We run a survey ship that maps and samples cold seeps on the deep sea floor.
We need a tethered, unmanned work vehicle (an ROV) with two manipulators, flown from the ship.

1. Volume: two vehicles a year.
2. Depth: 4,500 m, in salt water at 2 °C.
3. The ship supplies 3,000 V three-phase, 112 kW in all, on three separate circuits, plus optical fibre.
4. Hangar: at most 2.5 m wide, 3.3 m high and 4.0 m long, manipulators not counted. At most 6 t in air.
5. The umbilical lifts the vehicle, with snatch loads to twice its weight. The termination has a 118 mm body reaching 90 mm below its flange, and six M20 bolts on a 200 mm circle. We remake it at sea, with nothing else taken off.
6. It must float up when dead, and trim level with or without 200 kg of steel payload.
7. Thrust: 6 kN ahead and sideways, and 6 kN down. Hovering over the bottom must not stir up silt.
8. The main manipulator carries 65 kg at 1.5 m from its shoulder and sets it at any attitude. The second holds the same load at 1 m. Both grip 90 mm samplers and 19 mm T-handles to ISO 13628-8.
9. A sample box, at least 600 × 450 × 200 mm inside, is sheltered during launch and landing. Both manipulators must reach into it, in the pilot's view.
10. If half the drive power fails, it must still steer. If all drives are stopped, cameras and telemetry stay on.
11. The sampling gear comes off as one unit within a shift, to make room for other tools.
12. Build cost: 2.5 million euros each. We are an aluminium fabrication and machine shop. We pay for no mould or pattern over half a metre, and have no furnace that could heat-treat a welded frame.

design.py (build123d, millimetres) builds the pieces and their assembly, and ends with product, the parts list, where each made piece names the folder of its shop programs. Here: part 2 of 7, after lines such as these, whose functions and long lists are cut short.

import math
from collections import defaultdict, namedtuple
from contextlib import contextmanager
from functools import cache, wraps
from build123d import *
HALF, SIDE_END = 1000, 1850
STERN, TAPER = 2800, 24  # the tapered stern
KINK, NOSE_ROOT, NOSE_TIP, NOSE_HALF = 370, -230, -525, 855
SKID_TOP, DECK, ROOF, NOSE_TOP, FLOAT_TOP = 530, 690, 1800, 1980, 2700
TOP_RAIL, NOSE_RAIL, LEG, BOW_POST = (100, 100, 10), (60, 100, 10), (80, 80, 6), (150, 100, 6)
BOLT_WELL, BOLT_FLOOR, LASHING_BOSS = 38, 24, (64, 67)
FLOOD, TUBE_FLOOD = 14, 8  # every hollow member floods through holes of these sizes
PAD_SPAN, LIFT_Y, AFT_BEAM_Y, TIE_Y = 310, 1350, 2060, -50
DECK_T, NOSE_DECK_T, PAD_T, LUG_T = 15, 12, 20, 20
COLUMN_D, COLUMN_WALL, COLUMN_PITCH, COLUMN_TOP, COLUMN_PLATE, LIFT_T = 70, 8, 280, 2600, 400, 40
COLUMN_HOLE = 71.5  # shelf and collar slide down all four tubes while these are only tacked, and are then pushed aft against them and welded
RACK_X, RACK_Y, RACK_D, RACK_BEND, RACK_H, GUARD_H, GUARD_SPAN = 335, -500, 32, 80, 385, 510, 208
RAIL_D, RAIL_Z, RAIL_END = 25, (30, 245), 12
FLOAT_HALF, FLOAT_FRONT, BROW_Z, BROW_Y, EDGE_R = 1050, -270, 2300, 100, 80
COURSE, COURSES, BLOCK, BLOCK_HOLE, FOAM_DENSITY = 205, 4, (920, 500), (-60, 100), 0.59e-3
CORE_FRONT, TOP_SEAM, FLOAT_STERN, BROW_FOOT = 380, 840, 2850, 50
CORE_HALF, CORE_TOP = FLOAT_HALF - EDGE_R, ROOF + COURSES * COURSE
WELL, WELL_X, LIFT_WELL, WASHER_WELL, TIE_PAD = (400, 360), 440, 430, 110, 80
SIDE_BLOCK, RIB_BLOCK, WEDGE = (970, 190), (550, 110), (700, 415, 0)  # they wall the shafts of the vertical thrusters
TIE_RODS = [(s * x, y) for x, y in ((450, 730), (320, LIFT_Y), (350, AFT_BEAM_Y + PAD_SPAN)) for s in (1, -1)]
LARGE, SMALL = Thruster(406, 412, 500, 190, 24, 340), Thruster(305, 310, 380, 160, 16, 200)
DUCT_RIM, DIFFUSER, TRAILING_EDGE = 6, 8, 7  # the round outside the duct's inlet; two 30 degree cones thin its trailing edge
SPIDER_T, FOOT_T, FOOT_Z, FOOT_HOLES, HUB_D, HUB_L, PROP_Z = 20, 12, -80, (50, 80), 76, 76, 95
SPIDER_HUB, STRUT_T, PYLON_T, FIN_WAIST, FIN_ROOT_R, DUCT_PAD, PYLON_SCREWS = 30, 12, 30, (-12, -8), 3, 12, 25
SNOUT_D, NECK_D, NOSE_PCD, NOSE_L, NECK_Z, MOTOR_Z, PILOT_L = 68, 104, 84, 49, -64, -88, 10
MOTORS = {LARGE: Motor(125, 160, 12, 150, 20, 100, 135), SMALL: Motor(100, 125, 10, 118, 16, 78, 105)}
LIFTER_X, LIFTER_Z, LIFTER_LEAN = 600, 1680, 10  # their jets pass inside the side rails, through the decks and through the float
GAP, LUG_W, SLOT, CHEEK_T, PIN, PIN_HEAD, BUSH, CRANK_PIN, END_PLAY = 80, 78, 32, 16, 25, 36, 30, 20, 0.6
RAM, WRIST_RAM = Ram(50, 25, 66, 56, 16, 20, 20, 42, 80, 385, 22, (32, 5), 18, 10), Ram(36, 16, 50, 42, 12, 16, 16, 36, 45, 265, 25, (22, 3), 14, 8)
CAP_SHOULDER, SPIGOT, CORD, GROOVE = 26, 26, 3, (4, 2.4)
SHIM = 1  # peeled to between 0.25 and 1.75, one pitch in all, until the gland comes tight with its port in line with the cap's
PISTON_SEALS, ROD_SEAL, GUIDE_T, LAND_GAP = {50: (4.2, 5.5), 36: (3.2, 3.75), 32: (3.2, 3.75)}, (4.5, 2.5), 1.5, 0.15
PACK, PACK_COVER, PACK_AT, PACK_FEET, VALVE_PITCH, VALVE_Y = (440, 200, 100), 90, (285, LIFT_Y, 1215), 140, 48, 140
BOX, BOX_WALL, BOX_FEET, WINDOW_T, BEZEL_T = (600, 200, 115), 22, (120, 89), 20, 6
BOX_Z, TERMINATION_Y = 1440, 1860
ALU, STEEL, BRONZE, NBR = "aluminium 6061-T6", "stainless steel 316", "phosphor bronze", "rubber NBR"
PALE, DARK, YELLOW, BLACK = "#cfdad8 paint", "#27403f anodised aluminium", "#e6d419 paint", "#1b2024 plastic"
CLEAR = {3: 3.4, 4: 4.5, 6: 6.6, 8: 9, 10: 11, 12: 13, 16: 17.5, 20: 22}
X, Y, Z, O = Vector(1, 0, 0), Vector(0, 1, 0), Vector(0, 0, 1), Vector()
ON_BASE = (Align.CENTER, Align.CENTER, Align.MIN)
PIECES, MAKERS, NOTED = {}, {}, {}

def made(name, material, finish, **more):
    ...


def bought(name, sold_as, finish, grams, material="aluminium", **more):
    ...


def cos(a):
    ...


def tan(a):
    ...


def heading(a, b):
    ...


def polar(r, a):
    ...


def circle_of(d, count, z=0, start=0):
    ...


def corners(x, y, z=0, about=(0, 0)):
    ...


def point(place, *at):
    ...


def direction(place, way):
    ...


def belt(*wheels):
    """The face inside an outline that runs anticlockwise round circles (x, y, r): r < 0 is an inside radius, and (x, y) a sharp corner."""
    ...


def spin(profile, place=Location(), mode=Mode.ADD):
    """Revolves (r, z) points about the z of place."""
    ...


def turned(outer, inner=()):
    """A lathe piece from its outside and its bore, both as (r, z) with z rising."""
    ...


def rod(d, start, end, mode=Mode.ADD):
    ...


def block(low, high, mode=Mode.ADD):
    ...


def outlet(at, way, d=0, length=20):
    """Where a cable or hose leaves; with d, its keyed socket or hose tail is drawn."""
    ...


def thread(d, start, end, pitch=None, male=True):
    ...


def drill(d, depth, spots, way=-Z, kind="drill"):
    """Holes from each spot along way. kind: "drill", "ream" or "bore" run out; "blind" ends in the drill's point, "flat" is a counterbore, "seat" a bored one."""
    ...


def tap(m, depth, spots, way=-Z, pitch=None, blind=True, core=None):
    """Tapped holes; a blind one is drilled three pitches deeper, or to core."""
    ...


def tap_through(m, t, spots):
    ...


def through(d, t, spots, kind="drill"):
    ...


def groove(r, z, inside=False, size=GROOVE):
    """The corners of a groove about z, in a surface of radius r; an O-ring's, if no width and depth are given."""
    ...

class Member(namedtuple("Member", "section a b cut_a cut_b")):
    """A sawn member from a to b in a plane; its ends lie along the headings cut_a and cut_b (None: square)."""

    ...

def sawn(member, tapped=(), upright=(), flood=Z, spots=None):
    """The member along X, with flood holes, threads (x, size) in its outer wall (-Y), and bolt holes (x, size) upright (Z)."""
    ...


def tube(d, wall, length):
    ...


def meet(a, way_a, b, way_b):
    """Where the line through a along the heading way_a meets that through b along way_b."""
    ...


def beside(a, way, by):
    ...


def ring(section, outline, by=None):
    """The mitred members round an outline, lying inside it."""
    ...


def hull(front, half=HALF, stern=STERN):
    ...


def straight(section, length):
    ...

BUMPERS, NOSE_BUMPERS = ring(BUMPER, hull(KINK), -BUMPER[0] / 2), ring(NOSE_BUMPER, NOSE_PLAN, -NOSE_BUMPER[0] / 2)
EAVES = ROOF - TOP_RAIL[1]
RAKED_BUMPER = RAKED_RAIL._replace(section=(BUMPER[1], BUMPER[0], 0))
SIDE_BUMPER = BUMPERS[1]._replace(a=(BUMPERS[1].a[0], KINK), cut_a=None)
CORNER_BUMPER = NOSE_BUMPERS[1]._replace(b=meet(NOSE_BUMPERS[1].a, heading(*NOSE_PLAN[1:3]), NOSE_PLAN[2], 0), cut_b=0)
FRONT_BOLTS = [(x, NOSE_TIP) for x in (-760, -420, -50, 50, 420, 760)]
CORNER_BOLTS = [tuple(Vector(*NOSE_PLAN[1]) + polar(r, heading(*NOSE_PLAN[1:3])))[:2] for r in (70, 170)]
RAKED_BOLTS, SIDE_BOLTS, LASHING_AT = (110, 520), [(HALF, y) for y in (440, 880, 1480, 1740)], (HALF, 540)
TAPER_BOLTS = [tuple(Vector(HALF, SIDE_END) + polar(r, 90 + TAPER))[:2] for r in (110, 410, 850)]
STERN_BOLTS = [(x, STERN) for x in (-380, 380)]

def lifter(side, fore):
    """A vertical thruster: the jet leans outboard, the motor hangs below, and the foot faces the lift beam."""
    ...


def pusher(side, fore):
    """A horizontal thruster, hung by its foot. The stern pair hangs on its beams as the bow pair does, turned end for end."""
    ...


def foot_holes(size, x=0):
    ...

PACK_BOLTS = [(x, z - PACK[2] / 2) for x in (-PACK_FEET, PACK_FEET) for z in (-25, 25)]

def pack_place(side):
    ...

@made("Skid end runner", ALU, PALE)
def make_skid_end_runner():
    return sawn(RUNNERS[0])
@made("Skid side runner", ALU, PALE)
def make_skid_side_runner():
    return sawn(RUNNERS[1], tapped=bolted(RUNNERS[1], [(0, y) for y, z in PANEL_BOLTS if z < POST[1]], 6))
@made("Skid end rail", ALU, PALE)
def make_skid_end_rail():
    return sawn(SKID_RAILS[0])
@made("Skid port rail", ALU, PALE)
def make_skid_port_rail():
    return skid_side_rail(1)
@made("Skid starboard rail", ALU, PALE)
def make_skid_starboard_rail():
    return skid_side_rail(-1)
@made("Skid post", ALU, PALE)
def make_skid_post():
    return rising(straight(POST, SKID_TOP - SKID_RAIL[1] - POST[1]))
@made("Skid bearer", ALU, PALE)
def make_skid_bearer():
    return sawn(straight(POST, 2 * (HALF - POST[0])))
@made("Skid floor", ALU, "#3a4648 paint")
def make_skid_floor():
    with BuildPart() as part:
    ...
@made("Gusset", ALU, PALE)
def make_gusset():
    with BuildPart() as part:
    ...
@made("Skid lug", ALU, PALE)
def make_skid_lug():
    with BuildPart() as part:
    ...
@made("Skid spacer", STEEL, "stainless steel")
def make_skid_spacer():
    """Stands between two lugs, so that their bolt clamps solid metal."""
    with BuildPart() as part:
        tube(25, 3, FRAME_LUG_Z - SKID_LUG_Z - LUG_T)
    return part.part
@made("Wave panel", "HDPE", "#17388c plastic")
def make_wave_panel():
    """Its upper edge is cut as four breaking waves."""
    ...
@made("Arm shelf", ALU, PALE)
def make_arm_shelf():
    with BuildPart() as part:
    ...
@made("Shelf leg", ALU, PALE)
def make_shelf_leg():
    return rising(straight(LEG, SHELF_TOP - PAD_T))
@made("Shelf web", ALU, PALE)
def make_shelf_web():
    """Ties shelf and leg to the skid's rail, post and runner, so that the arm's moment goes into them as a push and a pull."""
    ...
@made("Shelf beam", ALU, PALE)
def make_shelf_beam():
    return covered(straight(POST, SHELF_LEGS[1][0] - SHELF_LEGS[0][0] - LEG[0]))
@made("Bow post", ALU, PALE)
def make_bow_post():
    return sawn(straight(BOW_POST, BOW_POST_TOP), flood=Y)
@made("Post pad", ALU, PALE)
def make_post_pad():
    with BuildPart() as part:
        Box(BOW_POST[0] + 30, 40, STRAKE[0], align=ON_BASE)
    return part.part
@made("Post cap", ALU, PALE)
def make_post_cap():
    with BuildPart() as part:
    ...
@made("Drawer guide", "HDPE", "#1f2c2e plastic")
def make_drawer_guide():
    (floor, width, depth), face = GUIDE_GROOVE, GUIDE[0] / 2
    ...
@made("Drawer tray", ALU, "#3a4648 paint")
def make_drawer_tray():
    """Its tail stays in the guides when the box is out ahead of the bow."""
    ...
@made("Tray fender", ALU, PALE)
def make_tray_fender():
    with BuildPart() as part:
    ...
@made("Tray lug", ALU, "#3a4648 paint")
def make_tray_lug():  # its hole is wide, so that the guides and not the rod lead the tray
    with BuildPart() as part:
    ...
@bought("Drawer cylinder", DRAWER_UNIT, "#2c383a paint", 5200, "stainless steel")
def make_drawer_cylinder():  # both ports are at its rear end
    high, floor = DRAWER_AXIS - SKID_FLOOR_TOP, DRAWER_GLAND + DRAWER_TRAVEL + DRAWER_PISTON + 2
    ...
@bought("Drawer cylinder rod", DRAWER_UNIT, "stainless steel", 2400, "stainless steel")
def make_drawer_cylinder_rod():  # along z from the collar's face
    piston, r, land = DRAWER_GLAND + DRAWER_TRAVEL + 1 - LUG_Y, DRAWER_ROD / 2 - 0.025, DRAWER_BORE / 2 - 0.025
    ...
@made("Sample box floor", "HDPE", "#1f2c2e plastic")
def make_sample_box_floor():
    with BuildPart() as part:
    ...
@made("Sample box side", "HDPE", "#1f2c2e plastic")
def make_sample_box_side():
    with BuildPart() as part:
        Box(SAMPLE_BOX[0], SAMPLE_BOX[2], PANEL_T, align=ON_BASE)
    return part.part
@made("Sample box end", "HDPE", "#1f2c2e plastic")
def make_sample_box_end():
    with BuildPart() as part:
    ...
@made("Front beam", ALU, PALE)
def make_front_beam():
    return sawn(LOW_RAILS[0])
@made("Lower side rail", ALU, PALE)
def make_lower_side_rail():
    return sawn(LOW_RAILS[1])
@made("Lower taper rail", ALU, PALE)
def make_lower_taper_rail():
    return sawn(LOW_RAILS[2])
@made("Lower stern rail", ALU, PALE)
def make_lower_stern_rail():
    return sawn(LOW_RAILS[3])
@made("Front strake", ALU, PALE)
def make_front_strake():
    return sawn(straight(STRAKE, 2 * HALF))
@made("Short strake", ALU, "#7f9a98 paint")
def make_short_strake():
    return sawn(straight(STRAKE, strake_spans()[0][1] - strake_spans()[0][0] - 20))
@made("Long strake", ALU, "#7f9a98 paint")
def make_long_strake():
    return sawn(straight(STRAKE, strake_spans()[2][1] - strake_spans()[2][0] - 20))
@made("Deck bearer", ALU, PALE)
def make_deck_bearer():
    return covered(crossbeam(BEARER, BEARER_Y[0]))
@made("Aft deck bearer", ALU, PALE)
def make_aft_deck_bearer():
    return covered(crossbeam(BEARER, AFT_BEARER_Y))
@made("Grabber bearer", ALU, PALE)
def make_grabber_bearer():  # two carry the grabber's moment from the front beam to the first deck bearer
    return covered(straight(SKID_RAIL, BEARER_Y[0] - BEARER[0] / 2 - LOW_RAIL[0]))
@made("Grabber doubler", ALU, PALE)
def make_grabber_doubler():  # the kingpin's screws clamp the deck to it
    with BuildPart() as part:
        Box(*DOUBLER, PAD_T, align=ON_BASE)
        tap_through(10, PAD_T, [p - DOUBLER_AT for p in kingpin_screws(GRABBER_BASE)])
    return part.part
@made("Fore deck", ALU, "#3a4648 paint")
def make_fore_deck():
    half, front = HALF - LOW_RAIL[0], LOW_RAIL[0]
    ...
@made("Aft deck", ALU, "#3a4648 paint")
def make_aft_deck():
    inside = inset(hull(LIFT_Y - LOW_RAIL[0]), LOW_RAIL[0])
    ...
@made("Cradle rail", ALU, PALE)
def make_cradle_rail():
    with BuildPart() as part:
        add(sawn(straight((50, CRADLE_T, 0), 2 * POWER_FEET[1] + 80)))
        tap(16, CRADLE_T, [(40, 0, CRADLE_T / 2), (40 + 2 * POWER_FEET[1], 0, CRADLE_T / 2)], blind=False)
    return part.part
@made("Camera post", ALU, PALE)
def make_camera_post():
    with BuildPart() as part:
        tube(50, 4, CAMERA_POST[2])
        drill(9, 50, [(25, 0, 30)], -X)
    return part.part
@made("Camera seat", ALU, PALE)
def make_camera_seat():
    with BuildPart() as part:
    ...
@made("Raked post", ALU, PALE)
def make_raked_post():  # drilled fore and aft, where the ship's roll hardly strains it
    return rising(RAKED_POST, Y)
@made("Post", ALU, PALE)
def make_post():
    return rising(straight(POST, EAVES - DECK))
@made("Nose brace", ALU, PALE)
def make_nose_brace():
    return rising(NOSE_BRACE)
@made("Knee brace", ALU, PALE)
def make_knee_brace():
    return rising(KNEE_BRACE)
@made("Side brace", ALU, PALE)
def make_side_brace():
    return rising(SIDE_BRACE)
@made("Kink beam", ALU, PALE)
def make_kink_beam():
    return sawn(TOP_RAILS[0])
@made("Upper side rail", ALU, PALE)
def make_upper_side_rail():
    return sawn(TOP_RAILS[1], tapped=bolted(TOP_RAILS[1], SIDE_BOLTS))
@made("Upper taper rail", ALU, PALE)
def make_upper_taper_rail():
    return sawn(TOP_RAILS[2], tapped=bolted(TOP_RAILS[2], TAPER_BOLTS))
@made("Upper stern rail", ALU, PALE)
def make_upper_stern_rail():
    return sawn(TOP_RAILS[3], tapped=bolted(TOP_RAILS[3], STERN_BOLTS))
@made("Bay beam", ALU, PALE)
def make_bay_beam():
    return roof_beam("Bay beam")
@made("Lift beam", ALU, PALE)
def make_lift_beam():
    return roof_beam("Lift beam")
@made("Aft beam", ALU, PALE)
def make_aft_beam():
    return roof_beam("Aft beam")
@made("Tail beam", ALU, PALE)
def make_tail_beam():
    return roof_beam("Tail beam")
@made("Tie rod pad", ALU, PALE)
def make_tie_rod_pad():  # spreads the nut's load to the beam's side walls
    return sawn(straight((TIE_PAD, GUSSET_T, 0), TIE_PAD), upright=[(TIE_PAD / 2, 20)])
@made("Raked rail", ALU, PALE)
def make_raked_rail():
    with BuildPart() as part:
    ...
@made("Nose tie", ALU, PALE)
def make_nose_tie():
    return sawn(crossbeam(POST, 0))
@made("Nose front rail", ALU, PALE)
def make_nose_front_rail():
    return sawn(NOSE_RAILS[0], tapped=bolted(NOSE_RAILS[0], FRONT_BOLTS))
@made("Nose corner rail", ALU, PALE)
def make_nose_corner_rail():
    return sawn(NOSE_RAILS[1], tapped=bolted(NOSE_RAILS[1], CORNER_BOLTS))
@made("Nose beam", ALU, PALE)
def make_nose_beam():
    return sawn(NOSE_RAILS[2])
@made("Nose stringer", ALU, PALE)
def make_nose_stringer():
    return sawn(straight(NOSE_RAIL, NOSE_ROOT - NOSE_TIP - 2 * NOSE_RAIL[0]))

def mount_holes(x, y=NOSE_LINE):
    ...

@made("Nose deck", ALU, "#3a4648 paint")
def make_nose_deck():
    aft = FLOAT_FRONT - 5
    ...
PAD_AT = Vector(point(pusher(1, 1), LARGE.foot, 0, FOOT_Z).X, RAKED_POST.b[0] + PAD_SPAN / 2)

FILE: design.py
@made("Thruster pad", ALU, PALE)
def make_thruster_pad():
    with BuildPart() as part:
        with BuildSketch():
            RectangleRounded(190, PAD_SPAN - 20, 15)
        extrude(amount=PAD_T)
        tap_through(12, PAD_T, [point(pusher(1, 1), p) - PAD_AT for p in foot_holes(LARGE)])
    return part.part


@made("Thruster hanger", ALU, PALE)
def make_thruster_hanger():
    with BuildPart() as part:
        with BuildSketch():
            add(belt((-60, 0), (-30, -165, 20), (70, -165, 20), (80, 0)))
        extrude(amount=PAD_T)
        tap_through(12, PAD_T, [(p.X - LIFTER_X, p.Z - EAVES) for p in (point(lifter(1, 1), h) for h in foot_holes(SMALL))])
    return part.part


@made("Box hanger", ALU, "#3a4648 paint")
def make_box_hanger():
    with BuildPart() as part:
        with BuildSketch():
            add(belt((-30, -BOX_FEET[1] - 10, 10), (30, -BOX_FEET[1] - 10, 10), (40, ROOF - 20 - BOX_Z), (-40, ROOF - 20 - BOX_Z)))
        extrude(amount=DECK_T)
        through(CLEAR[10], DECK_T, [(0, -BOX_FEET[1]), (0, BOX_FEET[1])])
    return part.part


COLUMN_TUBES = corners(COLUMN_PITCH / 2, COLUMN_PITCH / 2)
COLUMN_HOLES = [p + Y * ((COLUMN_HOLE - COLUMN_D) / 2) for p in COLUMN_TUBES]


@made("Column tube", ALU, PALE)
def make_column_tube():
    length = COLUMN_TOP - DECK - PAD_T - LIFT_T
    with BuildPart() as part:
        tube(COLUMN_D, COLUMN_WALL, length)
        drill(FLOOD, COLUMN_D, [(COLUMN_D / 2, 0, z) for z in (60, length - 60)], -X)
    return part.part


def column_plate(t):
    with BuildSketch() as outline:
        RectangleRounded(COLUMN_PLATE, COLUMN_PLATE - 20, 45)
    extrude(outline.sketch, t)


@made("Column foot", ALU, PALE)
def make_column_foot():
    with BuildPart() as part:
        column_plate(PAD_T)
        through(60, PAD_T, [(0, 0)])
        through(40, PAD_T, circle_of(170, 6))
    return part.part


@made("Column collar", ALU, PALE)
def make_column_collar():
    with BuildPart() as part:
        column_plate(NOSE_DECK_T)
        through(COLUMN_HOLE, NOSE_DECK_T, COLUMN_HOLES)
        through(90, NOSE_DECK_T, [(0, -120), (0, 120)])
    return part.part


@made("Pack shelf", ALU, PALE)
def make_pack_shelf():  # carries the valve packs between the jets
    with BuildPart() as part:
        with BuildSketch():
            RectangleRounded(2 * PACK_AT[0], COLUMN_PLATE - 20, 20)
        extrude(amount=DECK_T)
        through(COLUMN_HOLE, DECK_T, COLUMN_HOLES)
        through(220, DECK_T, [(0, 0)])
        through(CLEAR[10], DECK_T, [point(pack_place(s), x, 0, z) - Y * LIFT_Y for s in (1, -1) for x, z in PACK_BOLTS])
    return part.part


@made("Lifting plate", ALU, PALE)
def make_lifting_plate():  # tapped, so that the termination comes off from above with the float on
    with BuildPart() as part:
        column_plate(LIFT_T)
        through(120, LIFT_T, [(0, 0)])
        tap_through(20, LIFT_T, circle_of(200, 6))
    return part.part


def bent_tube(*points):
    """Rack tube through corner points in the XZ plane."""
    with BuildLine() as path:
        FilletPolyline(*[(x, 0, z) for x, z in points], radius=RACK_BEND)
    with BuildSketch() as section:
        Circle(RACK_D / 2)
        Circle(RACK_D / 2 - 3, mode=Mode.SUBTRACT)
    sweep(section.sketch, path.line)
    NOTED.update(bend=points)


@made("Rack bow", "aluminium 6061-T4", PALE)
def make_rack_bow():
    with BuildPart() as part:
        bent_tube((0, 0), (0, RACK_H), (2 * RACK_X - 8, RACK_H))
        drill(RACK_D, RACK_D + 2, [(2 * RACK_X, 0, RACK_H + RACK_D / 2 + 1)])
        drill(TUBE_FLOOD, RACK_D, [(0, RACK_D / 2, 20), (2 * RACK_X - 80, RACK_D / 2, RACK_H)], -Y)
    return part.part


@made("Rack hoop", "aluminium 6061-T4", PALE)
def make_rack_hoop():
    with BuildPart() as part:
        bent_tube((0, 0), (0, GUARD_H), (GUARD_SPAN, GUARD_H), (GUARD_SPAN, 0))
        drill(TUBE_FLOOD, RACK_D, [(-RACK_D / 2, 0, 20)], X)
        drill(TUBE_FLOOD, RACK_D, [(GUARD_SPAN + RACK_D / 2, 0, z) for z in (20, GUARD_H - RACK_BEND - 70)], -X)
    return part.part


@made("Rack rail", ALU, PALE)
def make_rack_rail():
    with BuildPart() as part:
        tube(RAIL_D, 3, 2 * (RACK_X - RAIL_END))
        drill(RACK_D, RAIL_D + 2, [(RAIL_D / 2 + 1, 0, z - RAIL_END) for z in (0, 2 * RACK_X)], -X)
        drill(TUBE_FLOOD, RAIL_D, [(RAIL_D / 2, 0, z - RAIL_END) for z in (60, 2 * RACK_X - 60)], -X)
    return part.part


BEACON_X = (-190, -30)


@made("Beacon plate", ALU, "#3a4648 paint")
def make_beacon_plate():
    with BuildPart() as part:
        with BuildSketch():
            add(belt((BEACON_X[0] - 45, -8), (BEACON_X[1] + 45, -8), (BEACON_X[1] + 25, 110, 20), (BEACON_X[0] - 25, 110, 20)))
        extrude(amount=BEZEL_T)
        through(CLEAR[8], BEZEL_T, [p for x in BEACON_X for p in mount_holes(x, 85)])
    return part.part


# ---------------------------------------------------------------- bumper
def bumper(member, bolts, outward=-Y, boss=None):
    """The bolts' heads are sunk; their holes are wide, so that the plastic can grow and shrink."""
    thick = min(member.section[:2])
    face = lambda xs: [X * x + outward * (thick / 2) for x in xs]
    with BuildPart() as part:
        add(sawn(member))
        drill(BOLT_WELL, thick - BOLT_FLOOR, face(bolts), -outward, "flat")
        drill(CLEAR[16], thick, face(bolts), -outward)
        if boss:
            drill(LASHING_BOSS[0] + 14, thick, face([member.along(boss)]), -outward)
    return part.part


@made("Front bumper", "HDPE", BLACK)
def make_front_bumper():
    return bumper(NOSE_BUMPERS[0], [*map(NOSE_BUMPERS[0].along, FRONT_BOLTS)])


@made("Corner bumper", "HDPE", BLACK)
def make_corner_bumper():
    return bumper(CORNER_BUMPER, [*map(CORNER_BUMPER.along, CORNER_BOLTS)])


@made("Port raked bumper", "HDPE", BLACK)
def make_port_raked_bumper():
    return bumper(RAKED_BUMPER, RAKED_BOLTS, Z)


@made("Starboard raked bumper", "HDPE", BLACK)
def make_starboard_raked_bumper():
    return bumper(RAKED_BUMPER, RAKED_BOLTS, -Z)


@made("Side bumper", "HDPE", BLACK)
def make_side_bumper():
    return bumper(SIDE_BUMPER, [*map(SIDE_BUMPER.along, SIDE_BOLTS)], boss=LASHING_AT)


@made("Taper bumper", "HDPE", BLACK)
def make_taper_bumper():
    return bumper(BUMPERS[2], [*map(BUMPERS[2].along, TAPER_BOLTS)])


@made("Stern bumper", "HDPE", BLACK)
def make_stern_bumper():
    return bumper(BUMPERS[3], [*map(BUMPERS[3].along, STERN_BOLTS)])


@made("Lashing boss", ALU, PALE)
def make_lashing_boss():  # carries a tag line of 1 t through the bumper to the rail
    d, length = LASHING_BOSS
    with BuildPart() as part:
        Cylinder(d / 2, length, align=ON_BASE)
        tap_through(16, length, [(0, 0)])
    NOTED.update(saw=dict(axis="Z", section=dict(type="round", d=d), start=0, end=length))
    return part.part


HOIST_UNIT, TAG_EYE = "swivel hoist ring M16 with ear for a shackle, 1.5 t in any direction, stainless", (0, -55, 20)


@bought("Hoist ring bolt", HOIST_UNIT, "stainless steel", 480, "stainless steel")
def make_hoist_ring_bolt():
    with BuildPart() as part:
        spin([(0, -30), (8, -30), (8, 0), (30, 0), (30, 6), (15.95, 6), (15.95, 34), (24, 34), (24, 40), (0, 40)])
        hexagon(24, 40, 50)
        thread(16, O, -Z * 30)
    return part.part


@bought("Hoist ring", HOIST_UNIT, "#8c2a26 paint", 560, "stainless steel")
def make_hoist_ring():
    """It turns on its bolt, and the shackle tilts in its ear, so that both line up with the pull."""
    eye = Vector(TAG_EYE)
    with BuildPart() as part:
        rod(56, Z * 6.1, Z * 33.9)
        block((-14.8, eye.Y, 6.1), (14.8, 0, 33.9))
        rod(34, eye - X * 14.8, eye + X * 14.8)
        rod(32, O, Z * 40, Mode.SUBTRACT)
        rod(CLEAR[16], eye - X * 15, eye + X * 15, Mode.SUBTRACT)
    return part.part


@bought("Shackle", "long D shackle 16 mm, 2 t", "#8c2a26 paint", 700, "steel")
def make_shackle():
    with BuildPart() as part:
        with BuildLine() as bow:
            FilletPolyline((-24, 0, -10), (-24, 0, -135), (24, 0, -135), (24, 0, -10), radius=23)
        with BuildSketch(Plane((-24, 0, -10))):
            Circle(8)
        sweep(path=bow.line)
        for x in (-33, 15):
            rod(36, (x, 0, 0), (x + 18, 0, 0))
        rod(16, (-36, 0, 0), (36, 0, 0), Mode.SUBTRACT)
        thread(16, (-15, 0, 0), (-33, 0, 0), male=False)
    return part.part


@bought("Shackle pin", "long D shackle 16 mm, 2 t", "stainless steel", 150, "steel")
def make_shackle_pin():
    with BuildPart() as part:
        rod(16, (-35, 0, 0), (33, 0, 0))
        rod(26, (33, 0, 0), (41, 0, 0))
        thread(16, (-15, 0, 0), (-35, 0, 0))
    return part.part


# ---------------------------------------------------------------- float
# With its 4.3 m3 of foam and all its lead, the vehicle weighs 5.4 t in air and is some 15 kg light in the sea, so that it rises when dead
BROW = heading((FLOAT_FRONT, BROW_Z), (BROW_Y, FLOAT_TOP))
BROW_BACK = ((FLOAT_FRONT + BROW_FOOT, NOSE_TOP), (BROW_Y + BROW_FOOT, FLOAT_TOP))
BROW_SEAT = Pos(0, *BROW_BACK[0]) * Rot(heading(*BROW_BACK), 0, 0)
BROW_KNEES = [(*meet(beside((FLOAT_FRONT, BROW_Z), BROW, -EDGE_R), BROW, at, way), EDGE_R) for at, way in (((0, FLOAT_TOP - EDGE_R), 0), ((FLOAT_FRONT + EDGE_R, 0), 90))]
FLOAT_PLAN = hull(0, FLOAT_HALF, FLOAT_STERN)
FLOAT_WALLS = ring((EDGE_R, CORE_TOP - ROOF, 0), FLOAT_PLAN)
RIB_X = CORE_HALF - SIDE_BLOCK[1] - RIB_BLOCK[0] / 2
TAPER_WALL = FLOAT_WALLS[2]._replace(a=meet(FLOAT_WALLS[2].a, 90 + TAPER, (0, SIDE_END), 0), cut_a=0)


def brow_back(z):
    return meet(BROW_BACK[0], heading(*BROW_BACK), (0, z), 0)


def foam_block(name, length, width, holes):
    """A cast block for 4,500 m, as it is sold."""
    @bought(name, f"syntactic buoyancy block {length:g} x {width:g} x {COURSE}, 4500 m", YELLOW, round(length * width * COURSE * FOAM_DENSITY, -2), "epoxy with glass microspheres")
    def make():
        with BuildPart() as part:
            Box(length, width, COURSE, align=ON_BASE)
            if holes:
                through(26, COURSE, holes)
        return part.part
    return make


make_buoyancy_block = foam_block("Buoyancy block", *BLOCK, [BLOCK_HOLE])
make_half_block = foam_block("Half block", BLOCK[0], BLOCK[1] / 2, [])
make_side_block = foam_block("Side block", *SIDE_BLOCK, [])
make_rib_block = foam_block("Rib block", *RIB_BLOCK, [(TIE_RODS[2][0] - RIB_X, 0)])
make_quarter_block = foam_block("Quarter block", BLOCK[0] / 2, BLOCK[1] / 2, [])


def strip(outline, half):
    """A bevelled strip along x, from its (y, z) corners."""
    with BuildSketch(Plane.YZ) as section:
        Polygon(*outline, align=None)
    extrude(section.sketch, half, both=True)
    NOTED.update(saw=dict(axis="X", section=dict(type="polygon", outline=[(round(y, 2), round(z, 2)) for y, z in outline]), start=-half, end=half))


@made("Float chin", "foam", YELLOW)
def make_float_chin():
    with BuildPart() as part:
        strip([(KINK, ROOF), (CORE_FRONT, ROOF), (CORE_FRONT, ROOF + COURSE), brow_back(ROOF + COURSE), BROW_BACK[0]], CORE_HALF)
    return part.part


FILLER, FILLER_FRONT = "#e4e0cc plastic", CORE_FRONT - BLOCK[1] / 2
FILLER_SECTION = (BLOCK[0] / 2, CORE_TOP - ROOF, 0)
MIDDLE_FILLER = straight((2 * (CORE_HALF - BLOCK[0]), CORE_TOP - ROOF - COURSE, 0), 1.5 * BLOCK[1])


def stern_filler(x, y):
    """From the blocks' side at x out to the taper wall."""
    wall = meet(beside(TAPER_WALL.a, 90 + TAPER, EDGE_R / 2), 90 + TAPER, (0, y), 0)
    return Member(FILLER_SECTION, (x, y), wall, None, 90 + TAPER)


STERN_FILLERS = {"Float quarter filler": stern_filler(1.5 * BLOCK[1], SIDE_END + BLOCK[0] / 4), "Float stern filler": stern_filler(BLOCK[1], SIDE_END + 0.75 * BLOCK[0])}


@made("Float nose filler", "foam", FILLER)
def make_float_nose_filler():
    with BuildPart() as part:
        strip([brow_back(ROOF + COURSE), (FILLER_FRONT, ROOF + COURSE), (FILLER_FRONT, CORE_TOP), brow_back(CORE_TOP)], CORE_HALF)
    return part.part


@made("Float wedge", "foam", FILLER)
def make_float_wedge():  # two in each shaft lean it with its jet
    return sawn(Member(WEDGE, (0, 0), (72, 0), None, 90 - LIFTER_LEAN))


@made("Float middle filler", "foam", FILLER)
def make_float_middle_filler():
    return sawn(MIDDLE_FILLER)


@made("Float quarter filler", "foam", FILLER)
def make_float_quarter_filler():
    return sawn(STERN_FILLERS["Float quarter filler"])


@made("Float stern filler", "foam", FILLER)
def make_float_stern_filler():
    return sawn(STERN_FILLERS["Float stern filler"])


def washer_wells(y0, y1):
    drill(WASHER_WELL, EDGE_R, [(x, y, FLOAT_TOP) for x, y in TIE_RODS if y0 < y < y1], kind="flat")


@made("Float fore top", "foam", YELLOW)
def make_float_fore_top():
    with BuildPart() as part:
        strip([brow_back(CORE_TOP), (TOP_SEAM, CORE_TOP), (TOP_SEAM, FLOAT_TOP), BROW_BACK[1]], CORE_HALF)
        washer_wells(0, TOP_SEAM)
    return part.part


WELLS = corners(WELL_X, SMALL.foot + TOP_RAIL[0] / 2, about=(0, LIFT_Y))


@made("Float middle top", "foam", YELLOW)
def make_float_middle_top():
    with BuildPart() as part:
        with BuildSketch(Plane.XY.offset(CORE_TOP)):
            Polygon((-CORE_HALF, TOP_SEAM), (CORE_HALF, TOP_SEAM), (CORE_HALF, SIDE_END), (-CORE_HALF, SIDE_END), align=None)
            with Locations(WELLS):
                SlotOverall(*WELL, mode=Mode.SUBTRACT)
            with Locations((0, LIFT_Y)):
                RectangleRounded(LIFT_WELL, LIFT_WELL - 20, 50, mode=Mode.SUBTRACT)
        extrude(amount=EDGE_R)
        washer_wells(TOP_SEAM, SIDE_END)
    return part.part


STERN_PLAN = [(x + 200 * math.copysign(tan(TAPER), x), y - 200) if y == SIDE_END else (x, y) for x, y in FLOAT_PLAN[2:]]


@made("Float stern top", "foam", YELLOW)
def make_float_stern_top():
    with BuildPart() as part:
        with BuildSketch(Plane.XY.offset(CORE_TOP)):
            Polygon(*STERN_PLAN, align=None)
        extrude(amount=EDGE_R)
        fillet(part.faces().sort_by(Axis.Z)[-1].edges(), EDGE_R - 1)
        split(bisect_by=Plane.XZ.offset(-SIDE_END), keep=Keep.BOTTOM)
        washer_wells(SIDE_END, FLOAT_STERN)
    return part.part


@made("Float taper wall", "foam", YELLOW)
def make_float_taper_wall():
    return sawn(TAPER_WALL)


@made("Float stern wall", "foam", YELLOW)
def make_float_stern_wall():
    return sawn(FLOAT_WALLS[3])


@made("Float brow", "foam", YELLOW)
def make_float_brow():
    """It lies on its back; its two knees are rounded."""
    outline = [point(BROW_SEAT.inverse(), 0, *p) for p in ((FLOAT_FRONT, NOSE_TOP), *BROW_BACK, (BROW_Y, FLOAT_TOP), (FLOAT_FRONT, BROW_Z))]
    with BuildPart() as part:
        strip([(round(p.Y, 2), round(p.Z, 2)) for p in outline], CORE_HALF)
        fillet([part.edges().filter_by(Axis.X).sort_by_distance(knee)[0] for knee in outline[3:]], EDGE_R)
    return part.part


CHEEK_PLAN = [(FLOAT_FRONT + EDGE_R, ROOF - 200, EDGE_R), (SIDE_END + 200, ROOF - 200, EDGE_R), (SIDE_END + 200, CORE_TOP, EDGE_R), *BROW_KNEES]


def float_cheek(side):
    """The float's side, in the vehicle's y and z, from x = 0 outward. Its edge is rounded along the front, the brow and the top."""
    with BuildPart() as part:
        with BuildSketch(Plane.YZ):
            add(belt(*CHEEK_PLAN))
        extrude(amount=side * EDGE_R)
        fillet(part.faces().sort_by(Axis.X)[-(side > 0)].edges(), EDGE_R - 1)
        with BuildSketch(Plane.YZ):
            Polygon((FLOAT_FRONT - 10, NOSE_TOP), (NOSE_ROOT, NOSE_TOP), (KINK, ROOF), (SIDE_END, ROOF), (SIDE_END, FLOAT_TOP + 10), (FLOAT_FRONT - 10, FLOAT_TOP + 10), align=None)
        extrude(amount=2 * EDGE_R, both=True, mode=Mode.INTERSECT)
    return part.part


@made("Float port cheek", "foam", YELLOW)
def make_float_port_cheek():
    return float_cheek(1)


@made("Float starboard cheek", "foam", YELLOW)
def make_float_starboard_cheek():
    return float_cheek(-1)


@made("Float washer", STEEL, "stainless steel")
def make_float_washer():
    with BuildPart() as part:
        Cylinder(WASHER_WELL / 2 - 5, BEZEL_T, align=ON_BASE)
        through(CLEAR[20], BEZEL_T, [(0, 0)])
    return part.part


@bought("Termination", "armoured umbilical termination, 15 t, power inlet 3000 V AC with three separate three-phase circuits and a fibre tail, with polyurethane bend limiter", "#2a2f33 plastic", 32000, "steel")
def make_termination():
    with BuildPart() as part:
        spin([(0, -90), (50, -90), (59, -70), (59, 0), (125, 0), (125, 25), (70, 25), (66, 110), (58, 110), (28, 380), (0, 380)])
        through(CLEAR[20], 25, circle_of(200, 6))
        for at in circle_of(56, 4, -90, 45):
            outlet(at, -Z)
    return part.part


# ---------------------------------------------------------------- thrusters, along z from the duct's inlet; the foot lies toward +x
def duct_screws(size):
    r = size.outside / 2 - DUCT_PAD
    return [polar(r, a) for a in (120, 240)] + [Vector(math.sqrt(r * r - y * y), y) for y in (-PYLON_SCREWS, PYLON_SCREWS)]


def duct_taper(size):
    return (size.outside - size.bore) / 2 - DIFFUSER - TRAILING_EDGE


def duct_section(size):
    """The duct's wall as (r, z): a bell mouth, a parallel throat round the blades, and a thin trailing edge."""
    r, out, end, mouth, taper = size.bore / 2, size.outside / 2, size.length, size.mouth, duct_taper(size)
    return belt((r + mouth, mouth, mouth), (out - DUCT_RIM, DUCT_RIM, DUCT_RIM), (out, end - taper / tan(30)), (out - taper, end), (r + DIFFUSER, end), (r, end - DIFFUSER / tan(30)))


def duct(size):
    with BuildPart() as part:
        with BuildSketch(Plane.XZ):
            add(duct_section(size))
        revolve(axis=Axis.Z)
        tap(8, 22, duct_screws(size), Z)
    return part.part


@made("Large duct", "PA6-GF30", "#1e2a2c plastic")
def make_large_duct():
    return duct(LARGE)


@made("Small duct", "PA6-GF30", "#1e2a2c plastic")
def make_small_duct():
    return duct(SMALL)


def blade_stations(size):
    """Radius, half width round the disc, half rise along the axis, and thickness of a Kaplan blade whose pitch equals its diameter."""
    tip = size.prop / 2 + 3
    radii = [26 + (tip - 26) * k / 4 for k in range(5)]
    rises = [30 - 12 * (k / 4 - 0.4) ** 2 for k in range(5)]
    return [(r, rise * 2 * math.pi * r / size.prop, rise, 34 - 28 * (k / 4) ** 0.5) for k, (r, rise) in enumerate(zip(radii, rises))]


def blade(size):
    sections = []
    for r, half, rise, thick in blade_stations(size):
        edge = lambda k, z: Vector(r, k * half, k * rise + z)
        sections.append(Wire([Edge.make_spline([edge(-1, 1), edge(0, thick / 2), edge(1, 1)]), Edge.make_line(edge(1, 1), edge(1, -1)),
                              Edge.make_spline([edge(1, -1), edge(0, -thick / 2), edge(-1, -1)]), Edge.make_line(edge(-1, -1), edge(-1, 1))]))
    return Solid.make_loft(sections)


def propeller_casting(size):
    with BuildPart() as part:
        add([Rot(0, 0, a) * blade(size) for a in (0, 120, 240)])
        Cylinder(HUB_D / 2, HUB_L)
        Cylinder(size.prop / 2, 2 * HUB_L, rotation=(0, 0, 60), mode=Mode.INTERSECT)
        on_hub = lambda edge: all(abs(math.hypot((edge @ k).X, (edge @ k).Y) - HUB_D / 2) < 0.01 for k in (0, 0.5, 1))
        fillet([e for e in part.edges().filter_by(GeomType.BSPLINE) if on_hub(e) and e.length > 20], 3)
    return part.part


PROP_SEAT, KEY, KEYWAY = 25, (8, 7, 56), 15.8  # parallel key DIN 6885 A


def propeller(size):
    with BuildPart() as part:
        add(propeller_casting(size))
        drill(PROP_SEAT, HUB_L, [(0, 0, HUB_L / 2)], kind="ream")
        block((0, -KEY[0] / 2, -HUB_L), (KEYWAY, KEY[0] / 2, HUB_L), Mode.SUBTRACT)
    return part.part


@made("Large propeller", "aluminium A356", "#8fa9a6 paint")
def make_large_propeller():
    return propeller(LARGE)


@made("Small propeller", "aluminium A356", "#8fa9a6 paint")
def make_small_propeller():
    return propeller(SMALL)


NOSE_SCREWS, SPEED_PORT = circle_of(NOSE_PCD, 4, start=45), Vector(-NECK_D / 2, 0, (NECK_Z - SPIDER_T) / 2)
BEARING, BEARING_Z, BEARING_FLOAT, SEAL, WHEEL, COLLAR = (30, 55, 13), 20, 2, (28, 47, 7), (35, 58, 12), (56, 6)
BALL, BALL_CIRCLE = 7, 42.5
SHAFT_CLIP, WHEEL_CLIP = (28.6, 1.5), (33, 1.5)  # groove diameter and thickness, DIN 471
WHEEL_KEY, WHEEL_KEY_SEAT, WHEEL_KEYWAY, WHEEL_PLAY, WHEEL_TEETH = (5, 5, 10), 14.5, 19.8, 0.2, 7  # a light key to DIN 6885 A, since the wheel drives nothing
WHEEL_Z, HUB_Z, SEAL_SEAT = SPEED_PORT.Z - WHEEL[2] / 2, PROP_Z - HUB_L / 2, NOSE_L - SEAL[2] - 2
WHEEL_CLIP_Z, NOSE_BLEED = WHEEL_Z + WHEEL[2] + WHEEL_PLAY, Vector(0, NECK_D / 2, SPEED_PORT.Z)
BONDED_SEAL = (12.7, 18, 1.5)  # bore, outside, thickness; the oil in the nose presses its lip from the bore


def motor_screws(size, z):
    return circle_of(MOTORS[size].pcd, 4, z, 45)


def fin(t, stations):
    """An arm along x that stands edge-on to the flow, through stations (r, z of one edge, z of the other). It is t thick at its waist and elliptical to both edges."""
    def section(r, *edges):
        sides = []
        for side, waist, edge, other in zip((t / 2, -t / 2), FIN_WAIST, edges, FIN_WAIST[::-1]):
            far = 2 * edge - waist
            sides.append(Edge.make_bezier((r, side, waist), (r, side, far), (r, -side, far), (r, -side, waist), weights=[1, 1 / 3, 1 / 3, 1]))
            sides.append(Edge.make_line((r, -side, waist), (r, -side, other)))
        return Wire(sides)
    return Solid.make_loft([section(*station) for station in stations], ruled=True)

def spider_casting(size):
    """A hub for the nose, two thin struts and a pylon that carry the duct, and the foot. Full thrust and torque together stress the pylon to 60 MPa."""
    neck, bore, root, pads = NECK_D / 2, size.bore / 2, size.foot - FOOT_T, duct_screws(size)
    front, back, heel, clear = FIN_ROOT_R + 1 - SPIDER_T, SPIDER_HUB - FIN_ROOT_R - 1, 2 * FOOT_Z + 10, FIN_ROOT_R + 2
    at_hub = [(neck - 8, front, back), (neck + clear, front, back)]
    raked = lambda r, edge: (r, front + (heel - front) * (r - neck - clear) / (root - neck - FIN_ROOT_R), edge)
    on_hub = lambda p: abs(math.hypot(p.X, p.Y) - neck) < 0.01 and front - 1 < p.Z < back + 1
    on_foot = lambda p: abs(p.X - root) < 0.01 and abs(p.Y) < PYLON_T / 2 + 1 and heel - 1 < p.Z < -FIN_ROOT_R
    with BuildPart() as part:
        rod(NECK_D, -Z * SPIDER_T, Z * SPIDER_HUB)
        add(fin(PYLON_T, [*at_hub, raked(bore - SPIDER_HUB, back), raked(bore, -clear), raked(root + 2, -clear)]))
        for pad in pads[:2]:
            add(Rot(0, 0, heading((0, 0), tuple(pad))) * fin(STRUT_T, [*at_hub, (bore, front, -2), (pad.length, front, -2)]))
            rod(2 * DUCT_PAD, pad - Z * SPIDER_T, pad)
        with BuildSketch(Plane.XY.offset(-SPIDER_T)) as seat:
            with Locations((pads[2].X + 1, 0)):
                RectangleRounded(2 * DUCT_PAD + 2, 2 * (PYLON_SCREWS + DUCT_PAD), 8)
        extrude(seat.sketch, SPIDER_T)
        with BuildSketch(Plane.YZ.offset(root)) as foot:
            with Locations((0, FOOT_Z)):
                RectangleRounded(96, -2 * FOOT_Z - 2, 8)
        extrude(foot.sketch, FOOT_T)
        for lies in (on_foot, on_hub):
            fillet([edge for edge in part.edges() if all(lies(edge @ t) for t in (0, 0.5, 1))], FIN_ROOT_R)
        rod(SNOUT_D + 1, -Z * SPIDER_T, Z * SPIDER_HUB, Mode.SUBTRACT)
    return part.part


def spider(size):
    """The foot has four 13 mm holes on 80 x 50."""
    with BuildPart() as part:
        add(spider_casting(size))
        drill(CLEAR[8], SPIDER_T + SPIDER_HUB, [p + Z * SPIDER_HUB for p in NOSE_SCREWS])
        drill(CLEAR[8], SPIDER_T, duct_screws(size))
        drill(CLEAR[12], FOOT_T, foot_holes(size), -X)
    return part.part


@made("Large spider", "aluminium A356", "#33413f paint")
def make_large_spider():
    return spider(LARGE)


@made("Small spider", "aluminium A356", "#33413f paint")
def make_small_spider():
    return spider(SMALL)


def nose_flange(size):
    return math.ceil(MOTORS[size].pcd / 2 + MOTORS[size].screw)


def thruster_nose(size):
    """Takes the motor's pilot, and houses the speed wheel, the outboard bearing and the shaft seal. It is open to the motor's case, whose oil the reservoir compensates.
    The motor's own taper roller bearings locate the shaft and take the thrust, so the outboard bearing floats in its H7 bore."""
    motor, flange, neck, snout, spot = MOTORS[size], nose_flange(size), NECK_D / 2, SNOUT_D / 2, BONDED_SEAL
    pilot, room, race, seat, lip = motor.pilot / 2, WHEEL[1] / 2 + 0.6, BEARING[1] / 2 + 0.01, BEARING_Z + BEARING[2] + BEARING_FLOAT, SEAL[1] / 2
    with BuildPart() as part:
        turned([(flange - 1, MOTOR_Z), (flange, MOTOR_Z + 1), (flange, NECK_Z), (neck, NECK_Z), (neck, -SPIDER_T), (snout, -SPIDER_T), (snout, NOSE_L - 1), (snout - 1, NOSE_L)],
               [(pilot + 1, MOTOR_Z), (pilot, MOTOR_Z + 2), (pilot, MOTOR_Z + PILOT_L + 1), (room, MOTOR_Z + PILOT_L + 1), (room, BEARING_Z - 10), (race, BEARING_Z - 8),
                (race, seat), (lip - 2, seat), (lip - 2, SEAL_SEAT), (lip, SEAL_SEAT), (lip, NOSE_L - 0.5), (lip + 0.5, NOSE_L)])
        tap(motor.screw, NECK_Z - MOTOR_Z, motor_screws(size, NECK_Z), blind=False)
        tap(8, 23, [p - Z * SPIDER_T for p in NOSE_SCREWS])
        drill(spot[1] + 2, spot[2], [SPEED_PORT], X, "flat")
        tap(12, 22, [SPEED_PORT + X * spot[2]], X, pitch=1, blind=False)
        tap(12, 12, [NOSE_BLEED], -Y, 1.5, core=24)
    return part.part


@made("Large thruster nose", ALU, DARK)
def make_large_thruster_nose():
    return thruster_nose(LARGE)


@made("Small thruster nose", ALU, DARK)
def make_small_thruster_nose():
    return thruster_nose(SMALL)


@made("Hub collar", STEEL, "stainless steel")
def make_hub_collar():  # with the hub washer it spreads the nut's clamp over the cast hub
    return end_cap(*COLLAR, PROP_SEAT)


@made("Hub washer", STEEL, "stainless steel")
def make_hub_washer():
    return end_cap(COLLAR[0], 8, CLEAR[16])


@made("Speed wheel", "mild steel S235", "blackened steel")
def make_speed_wheel():  # the keyway lies under a tooth
    with BuildPart() as part:
        with BuildSketch():
            Circle(WHEEL[1] / 2 - 0.5)
            with PolarLocations(WHEEL[1] / 2 + 1, WHEEL_TEETH, start_angle=180 / WHEEL_TEETH):
                Circle(6.5, mode=Mode.SUBTRACT)
        extrude(amount=WHEEL[2])
        through(WHEEL[0], WHEEL[2], [(0, 0)], "bore")
        block((0, -WHEEL_KEY[0] / 2, 0), (WHEEL_KEYWAY, WHEEL_KEY[0] / 2, WHEEL[2]), Mode.SUBTRACT)
    return part.part


def oil_motor(size):
    """A bent-axis motor; the barrel leans away from the foot and carries the two ports. The case has two tapped drains, and a passage through the pilot to the nose."""
    motor, face = MOTORS[size], MOTOR_Z
    r, land, length, drains = motor.body / 2, motor.pilot / 2 - 0.03, motor.length, face - 88
    with BuildPart() as part:
        with BuildSketch(Plane.XY.offset(face)):
            RectangleRounded(motor.flange, motor.flange, 15)
        extrude(amount=-motor.t)
        spin([(0, face - 95), (r, face - 95), (r, face), (land, face), *groove(land, face + 5.5), (land, face + PILOT_L - 0.5), (land - 0.5, face + PILOT_L), (0, face + PILOT_L)])
        with Locations((0, 0, face - 95)):
            Sphere(r - 1)
        barrel = Pos(0, 0, face - 95) * Rot(0, 220, 0)
        spin([(0, 0), (r - 3, 0), (r - 3, length - 38), (r, length - 36), (r, length - 2), (r - 2, length), (0, length)], barrel)
        if size is LARGE:
            add(barrel * Solid.make_box(r + 2, 80, 32, Plane((0, -40, length - 35))))
        for y in (-20, 20):
            outlet(*((point(barrel, r + 2, y, length - 19), direction(barrel, X)) if size is LARGE else (point(barrel, 0, y, length), direction(barrel, Z))), 28, 22)
        for side in (1, -1):
            outlet((0, side * r, drains), Y * side, 22, 12)
            tap(12, 11, [(0, side * (r + 12), drains)], -Y * side, 1.5, core=12)
        rod(40, (0, 0, face + PILOT_L), (0, 0, face - 80), Mode.SUBTRACT)
        rod(8, (0, -r - 12, drains), (0, r + 12, drains), Mode.SUBTRACT)
        rod(6, (0, 25, face + PILOT_L), (0, 25, drains), Mode.SUBTRACT)
        drill(CLEAR[motor.screw], motor.t, motor_screws(size, face))
    return part.part


def motor_shaft():
    """Speed wheel, bearing and hub collar each stop on a shoulder; the seal's track is thinner than the bearing's seat, so that the ring passes over it untouched.
    Wheel and bearing slide on by hand, since a press would load the motor's own bearings, and a circlip holds each."""
    back, wheel, race, collar, end = MOTOR_Z - 79.9, WHEEL[0] / 2 - 0.015, BEARING[0] / 2 - 0.0125, HUB_Z - COLLAR[1], HUB_Z + HUB_L
    clip_groove = lambda r, z, clip: groove(r, z + clip[1] / 2 + 0.05, size=(clip[1] + 0.1, r - clip[0] / 2))
    with BuildPart() as part:
        spin([(0, back), (19.95, back), (19.95, WHEEL_Z), (wheel, WHEEL_Z), *clip_groove(wheel, WHEEL_CLIP_Z, WHEEL_CLIP), (wheel, WHEEL_CLIP_Z + 5), (wheel - 0.3, WHEEL_CLIP_Z + 6),
              (wheel - 0.3, BEARING_Z), (race, BEARING_Z), *clip_groove(race, BEARING_Z + BEARING[2], SHAFT_CLIP),
              (race, SEAL_SEAT - 3), (SEAL[0] / 2, SEAL_SEAT - 2), (SEAL[0] / 2, collar - 1), (SEAL[0] / 2 - 0.3, collar), (PROP_SEAT / 2 - 0.015, collar), (PROP_SEAT / 2 - 0.015, end - 2), (8, end - 2), (8, end + 32), (0, end + 32)])
        for key, floor, z in ((KEY, PROP_SEAT / 2 - 4, PROP_Z), (WHEEL_KEY, WHEEL_KEY_SEAT, SPEED_PORT.Z)):
            with BuildSketch(Plane.YZ.offset(floor)):
                with Locations((0, z)):
                    SlotOverall(key[2], key[0], rotation=90)
            extrude(amount=key[1], mode=Mode.SUBTRACT)
        thread(16, (0, 0, end - 2), (0, 0, end + 32))
    return part.part


MOTOR_56 = "bent-axis hydraulic motor 56 cm3/rev, 206 bar, flange ISO 3019-2 125 B4, long propeller shaft in taper roller bearings, without shaft seal"
MOTOR_23 = "bent-axis hydraulic motor 23 cm3/rev, 206 bar, flange ISO 3019-2 100 B4, long propeller shaft in taper roller bearings, without shaft seal"


@bought("Large motor", MOTOR_56, "#2c383a paint", 15500, "steel")
def make_large_motor():
    return oil_motor(LARGE)


@bought("Large motor shaft", MOTOR_56, "stainless steel", 2200, "stainless steel")
def make_large_motor_shaft():
    return motor_shaft()


@bought("Small motor", MOTOR_23, "#2c383a paint", 8000, "steel")
def make_small_motor():
    return oil_motor(SMALL)


@bought("Small motor shaft", MOTOR_23, "stainless steel", 2200, "stainless steel")
def make_small_motor_shaft():
    return motor_shaft()


def plain_ring(bore, outside, width, gap=0):
    with BuildPart() as part:
        Cylinder(outside / 2, width, align=ON_BASE)
        Cylinder(bore / 2, width, align=ON_BASE, mode=Mode.SUBTRACT)
        if gap:
            block((0, -gap / 2, 0), (outside, gap / 2, width), Mode.SUBTRACT)
    return part.part


@bought("Shaft circlip", "circlip DIN 471 30 x 1.5", "blackened steel", 3, "spring steel", flexible=True)
def make_shaft_circlip():
    return plain_ring(SHAFT_CLIP[0], 35.6, SHAFT_CLIP[1], gap=3)


@bought("Wheel circlip", "circlip DIN 471 35 x 1.5", "blackened steel", 4, "spring steel", flexible=True)
def make_wheel_circlip():
    return plain_ring(WHEEL_CLIP[0], 40.8, WHEEL_CLIP[1], gap=3)


@bought("Bonded seal M12", "self-centring bonded seal 12.7 x 18 x 1.5, 316 and NBR, 1000 bar", "stainless steel", 1.4, STEEL)
def make_bonded_seal_m12():
    return plain_ring(*BONDED_SEAL)


@bought("Bearing inner ring", "ball bearing 6006 C3, 30 x 55 x 13", "steel", 65, "steel")
def make_bearing_inner_ring():  # the balls are drawn as one ring on it
    with BuildPart() as part:
        add(plain_ring(BEARING[0], 38, BEARING[2]))
        with Locations(Z * (BEARING[2] / 2)):
            Torus(BALL_CIRCLE / 2, BALL / 2)
    return part.part


@bought("Bearing outer ring", "ball bearing 6006 C3, 30 x 55 x 13", "steel", 52, "steel")
def make_bearing_outer_ring():
    with BuildPart() as part:
        add(plain_ring(47, BEARING[1], BEARING[2]))
        with Locations(Z * (BEARING[2] / 2)):
            Torus(BALL_CIRCLE / 2, BALL / 2 + 0.02, mode=Mode.SUBTRACT)
    return part.part


@bought("Shaft seal", "double-lip shaft seal 28 x 47 x 7, PTFE and NBR", "black rubber", 12, NBR)
def make_shaft_seal():
    return plain_ring(*SEAL)


def parallel_key(width, height, length):
    with BuildPart() as part:
        with BuildSketch(Plane.YZ):
            SlotOverall(length, width, rotation=90)
        extrude(amount=height)
    return part.part


@bought("Propeller key", "parallel key DIN 6885 A 8 x 7 x 56, A4", "stainless steel", 24, "stainless steel")
def make_propeller_key():
    return parallel_key(*KEY)


@bought("Wheel key", "parallel key DIN 6885 A 5 x 5 x 10, A4", "stainless steel", 2, "stainless steel")
def make_wheel_key():
    return parallel_key(*WHEEL_KEY)


@bought("Speed sensor", "Hall speed sensor (pulse encoder) M12x1, 24 V, pressure tolerant", "stainless steel", 45, "stainless steel")
def make_speed_sensor():
    with BuildPart() as part:
        spin([(0, -22), (6, -22), (6, 0), (9, 0), (9, 8), (6, 8), (6, 22), (0, 22)])
        thread(12, O, -Z * 22, 1)
        outlet(Z * 22, Z)
    return part.part


# ---------------------------------------------------------------- cylinders, along z from the barrel's pin, which lies along y
# Rods, jaw pistons and pivot pins are turned from strain-hardened 316 (ASTM A276 condition S, yield 450 MPa or more), listed as plain 316
# Caps, glands, eyes and crossheads are screwed home with thread lock, glands and pistons by a pin spanner; port fittings and plugs have taper threads, drawn straight
def ram_length(ram, angle):
    """From pin to pin, at an angle between the crank and the line to the barrel's pin."""
    return math.sqrt(ram.reach ** 2 + ram.crank ** 2 - 2 * ram.reach * ram.crank * cos(angle))


def ram_stroke(ram):
    return math.ceil(ram_length(ram, ram.angle + 120) - ram_length(ram, ram.angle)) + 2


def tube_length(ram):
    return 2 * SPIGOT + ram.piston + ram_stroke(ram) - SHIM


def rod_length(ram):
    """From the piston's back to the shoulder that the eye screws against."""
    return round(ram_length(ram, ram.angle) - 1 - ram.neck - CAP_SHOULDER - SPIGOT, 1)


SEAL_Z, PORT_Z, LEAD_Z, LEAD_ANGLE, PROBE_WELL, SPOT_FACE = 22, 18, 19.5, 135, (16, 6), (12, 1)
PROBE_RING, PLUG_RING = (10, 1.5), (7, 1)  # face O-rings of 90 Shore, bore and cord
LEAD_WAY, PROBE_SEAT, GLAND_RINGS = polar(1, LEAD_ANGLE), CAP_SHOULDER + SPIGOT - PROBE_WELL[1], (6, 18)


def guide_width(d):
    """Of a guide ring on a rod or in a bore, ISO 10766."""
    return 5.6 if d in (RAM.bore, RAM.rod) else 4


def piston_rings(bore, piston):
    """The middles of the seal and of the guide ring, from the piston's back."""
    seal, guide = PISTON_SEALS[bore][0], guide_width(bore)
    land = round((piston - seal - guide) / 3, 1)
    return land + seal / 2, piston - land - guide / 2


def rod_grooves(shaft, seal_z, guide_z):
    """The grooves for a rod's seal and guide ring in its bore, with z rising."""
    grooves = [(seal_z, (ROD_SEAL[0], ROD_SEAL[1] - LAND_GAP)), (guide_z, (guide_width(shaft), GUIDE_T - LAND_GAP))]
    return [p for z, size in sorted(grooves) for p in groove(shaft / 2 + LAND_GAP, z, True, size)]


def spanner_holes(d, r, z):
    drill(d, d + 1, [(0, r, z), (0, -r, z)], Z, "blind")


def sliding_seal(kind, d):
    """The name of a "Piston" or "Rod" seal, about z = 0; its lip is drawn as it is before it is squeezed."""
    (width, depth), name, inward = PISTON_SEALS[d] if kind == "Piston" else ROD_SEAL, f"{kind} seal {d}", 1 if kind == "Piston" else -1
    floor = d - inward * 2 * depth
    if name not in PIECES:
        @bought(name, f"{kind.lower()} seal {d} x {floor:g} x {width:g}, hydrolysis-resistant polyurethane, 400 bar", "#2f6fb0 plastic", 3, "TPU")
        def make():
            with BuildPart() as part:
                spin([(r / 2, z) for r, z in corners_of(floor, d + inward * 0.28 * depth, width - 0.5)])
            return part.part
    return name


def guide_ring(kind, d):
    """The name of a split "Piston" or "Rod" guide ring, about z = 0."""
    name, width = f"{kind} guide ring {d}", guide_width(d)
    bore = d if kind == "Rod" else d - 2 * GUIDE_T - 0.04
    if name not in PIECES:
        @bought(name, f"split guide ring for a {d} {kind.lower()}, {width:g} x {GUIDE_T:g}, filled PTFE", "#5a4a32 plastic", 2, "PTFE", flexible=True)
        def make():
            with BuildPart() as part:
                spin([(r / 2, z) for r, z in corners_of(bore, bore + 2 * GUIDE_T, width - 0.2)])
                block((0, -0.5, -width), (d, 0.5, width), Mode.SUBTRACT)
            return part.part
    return name


def corners_of(d0, d1, width):
    return [(d0, -width / 2), (d1, -width / 2), (d1, width / 2), (d0, width / 2)]


def spigot(ram, z):
    """Relief, thread and sealing land of a cap or gland, from its shoulder at z."""
    major, land = ram.thread / 2, ram.bore / 2 - 0.03
    thread(ram.thread, (0, 0, z + 3), (0, 0, z + 13), 1.5)
    return [(major, z), (major - 1.2, z), (major - 1.2, z + 3), (major, z + 3), (major, z + 12), (major - 1, z + 13), (land, z + 13), *groove(land, z + SEAL_Z), (land, z + SPIGOT - 0.7), (land - 0.7, z + SPIGOT)]


def ram_cap(ram):
    """The probe and its connector each seat metal to metal, round a face O-ring; between them the way for the lead stays dry."""
    r, end, passage = ram.outside / 2, CAP_SHOULDER + SPIGOT, ram.bore / 2 - 7
    with BuildPart() as part:
        turned([(r - 8, -21), (r, -13), (r, CAP_SHOULDER), *spigot(ram, CAP_SHOULDER)])
        drill(ram.port / 2, end - PORT_Z + 1, [(-passage, 0, end)], kind="blind")
        drill(*PROBE_WELL, [(0, 0, end)], kind="flat")
        tap(8, 11, [(0, 0, PROBE_SEAT)], core=PROBE_SEAT - LEAD_Z + 1)
        tap(ram.port, 9, [(-r, 0, PORT_Z)], X, pitch=1, core=r - passage)
        drill(*SPOT_FACE, [LEAD_WAY * r + Z * LEAD_Z], -LEAD_WAY, "flat")
        tap(6, 8, [LEAD_WAY * (r - SPOT_FACE[1]) + Z * LEAD_Z], -LEAD_WAY, core=r - SPOT_FACE[1])
        drill(BUSH, 2 * r, [(0, r, 0)], -Y, "bore")
    return part.part


def ram_gland(ram):
    """Drawn like the cap, from its shoulder inward; the rod's port is in its head. It is of the tube's alloy, so that sea water in the thread makes no cell."""
    r, bore = ram.outside / 2, ram.rod / 2 + LAND_GAP
    passage, seat, floor = round((ram.bore + ram.rod) / 4, 1), ram.wiper[0] / 2, ram.wiper[1] - ram.head
    with BuildPart() as part:
        turned([(r - 2, -ram.head), (r, 2 - ram.head), (r, 0), *spigot(ram, 0)],
               [(seat + 0.4, -ram.head), (seat, 0.4 - ram.head), (seat, floor), (bore, floor), *rod_grooves(ram.rod, *GLAND_RINGS), (bore, SPIGOT - 1), (bore + 0.5, SPIGOT)])
        drill(ram.port / 2 - 1, SPIGOT + ram.head / 2, [(-passage, 0, SPIGOT)], kind="blind")
        tap(ram.port, 8, [(-r, 0, -ram.head / 2)], X, pitch=1, core=r - passage - 0.5)
        spanner_holes(5, (seat + r) // 2 - 1, -ram.head)
    return part.part
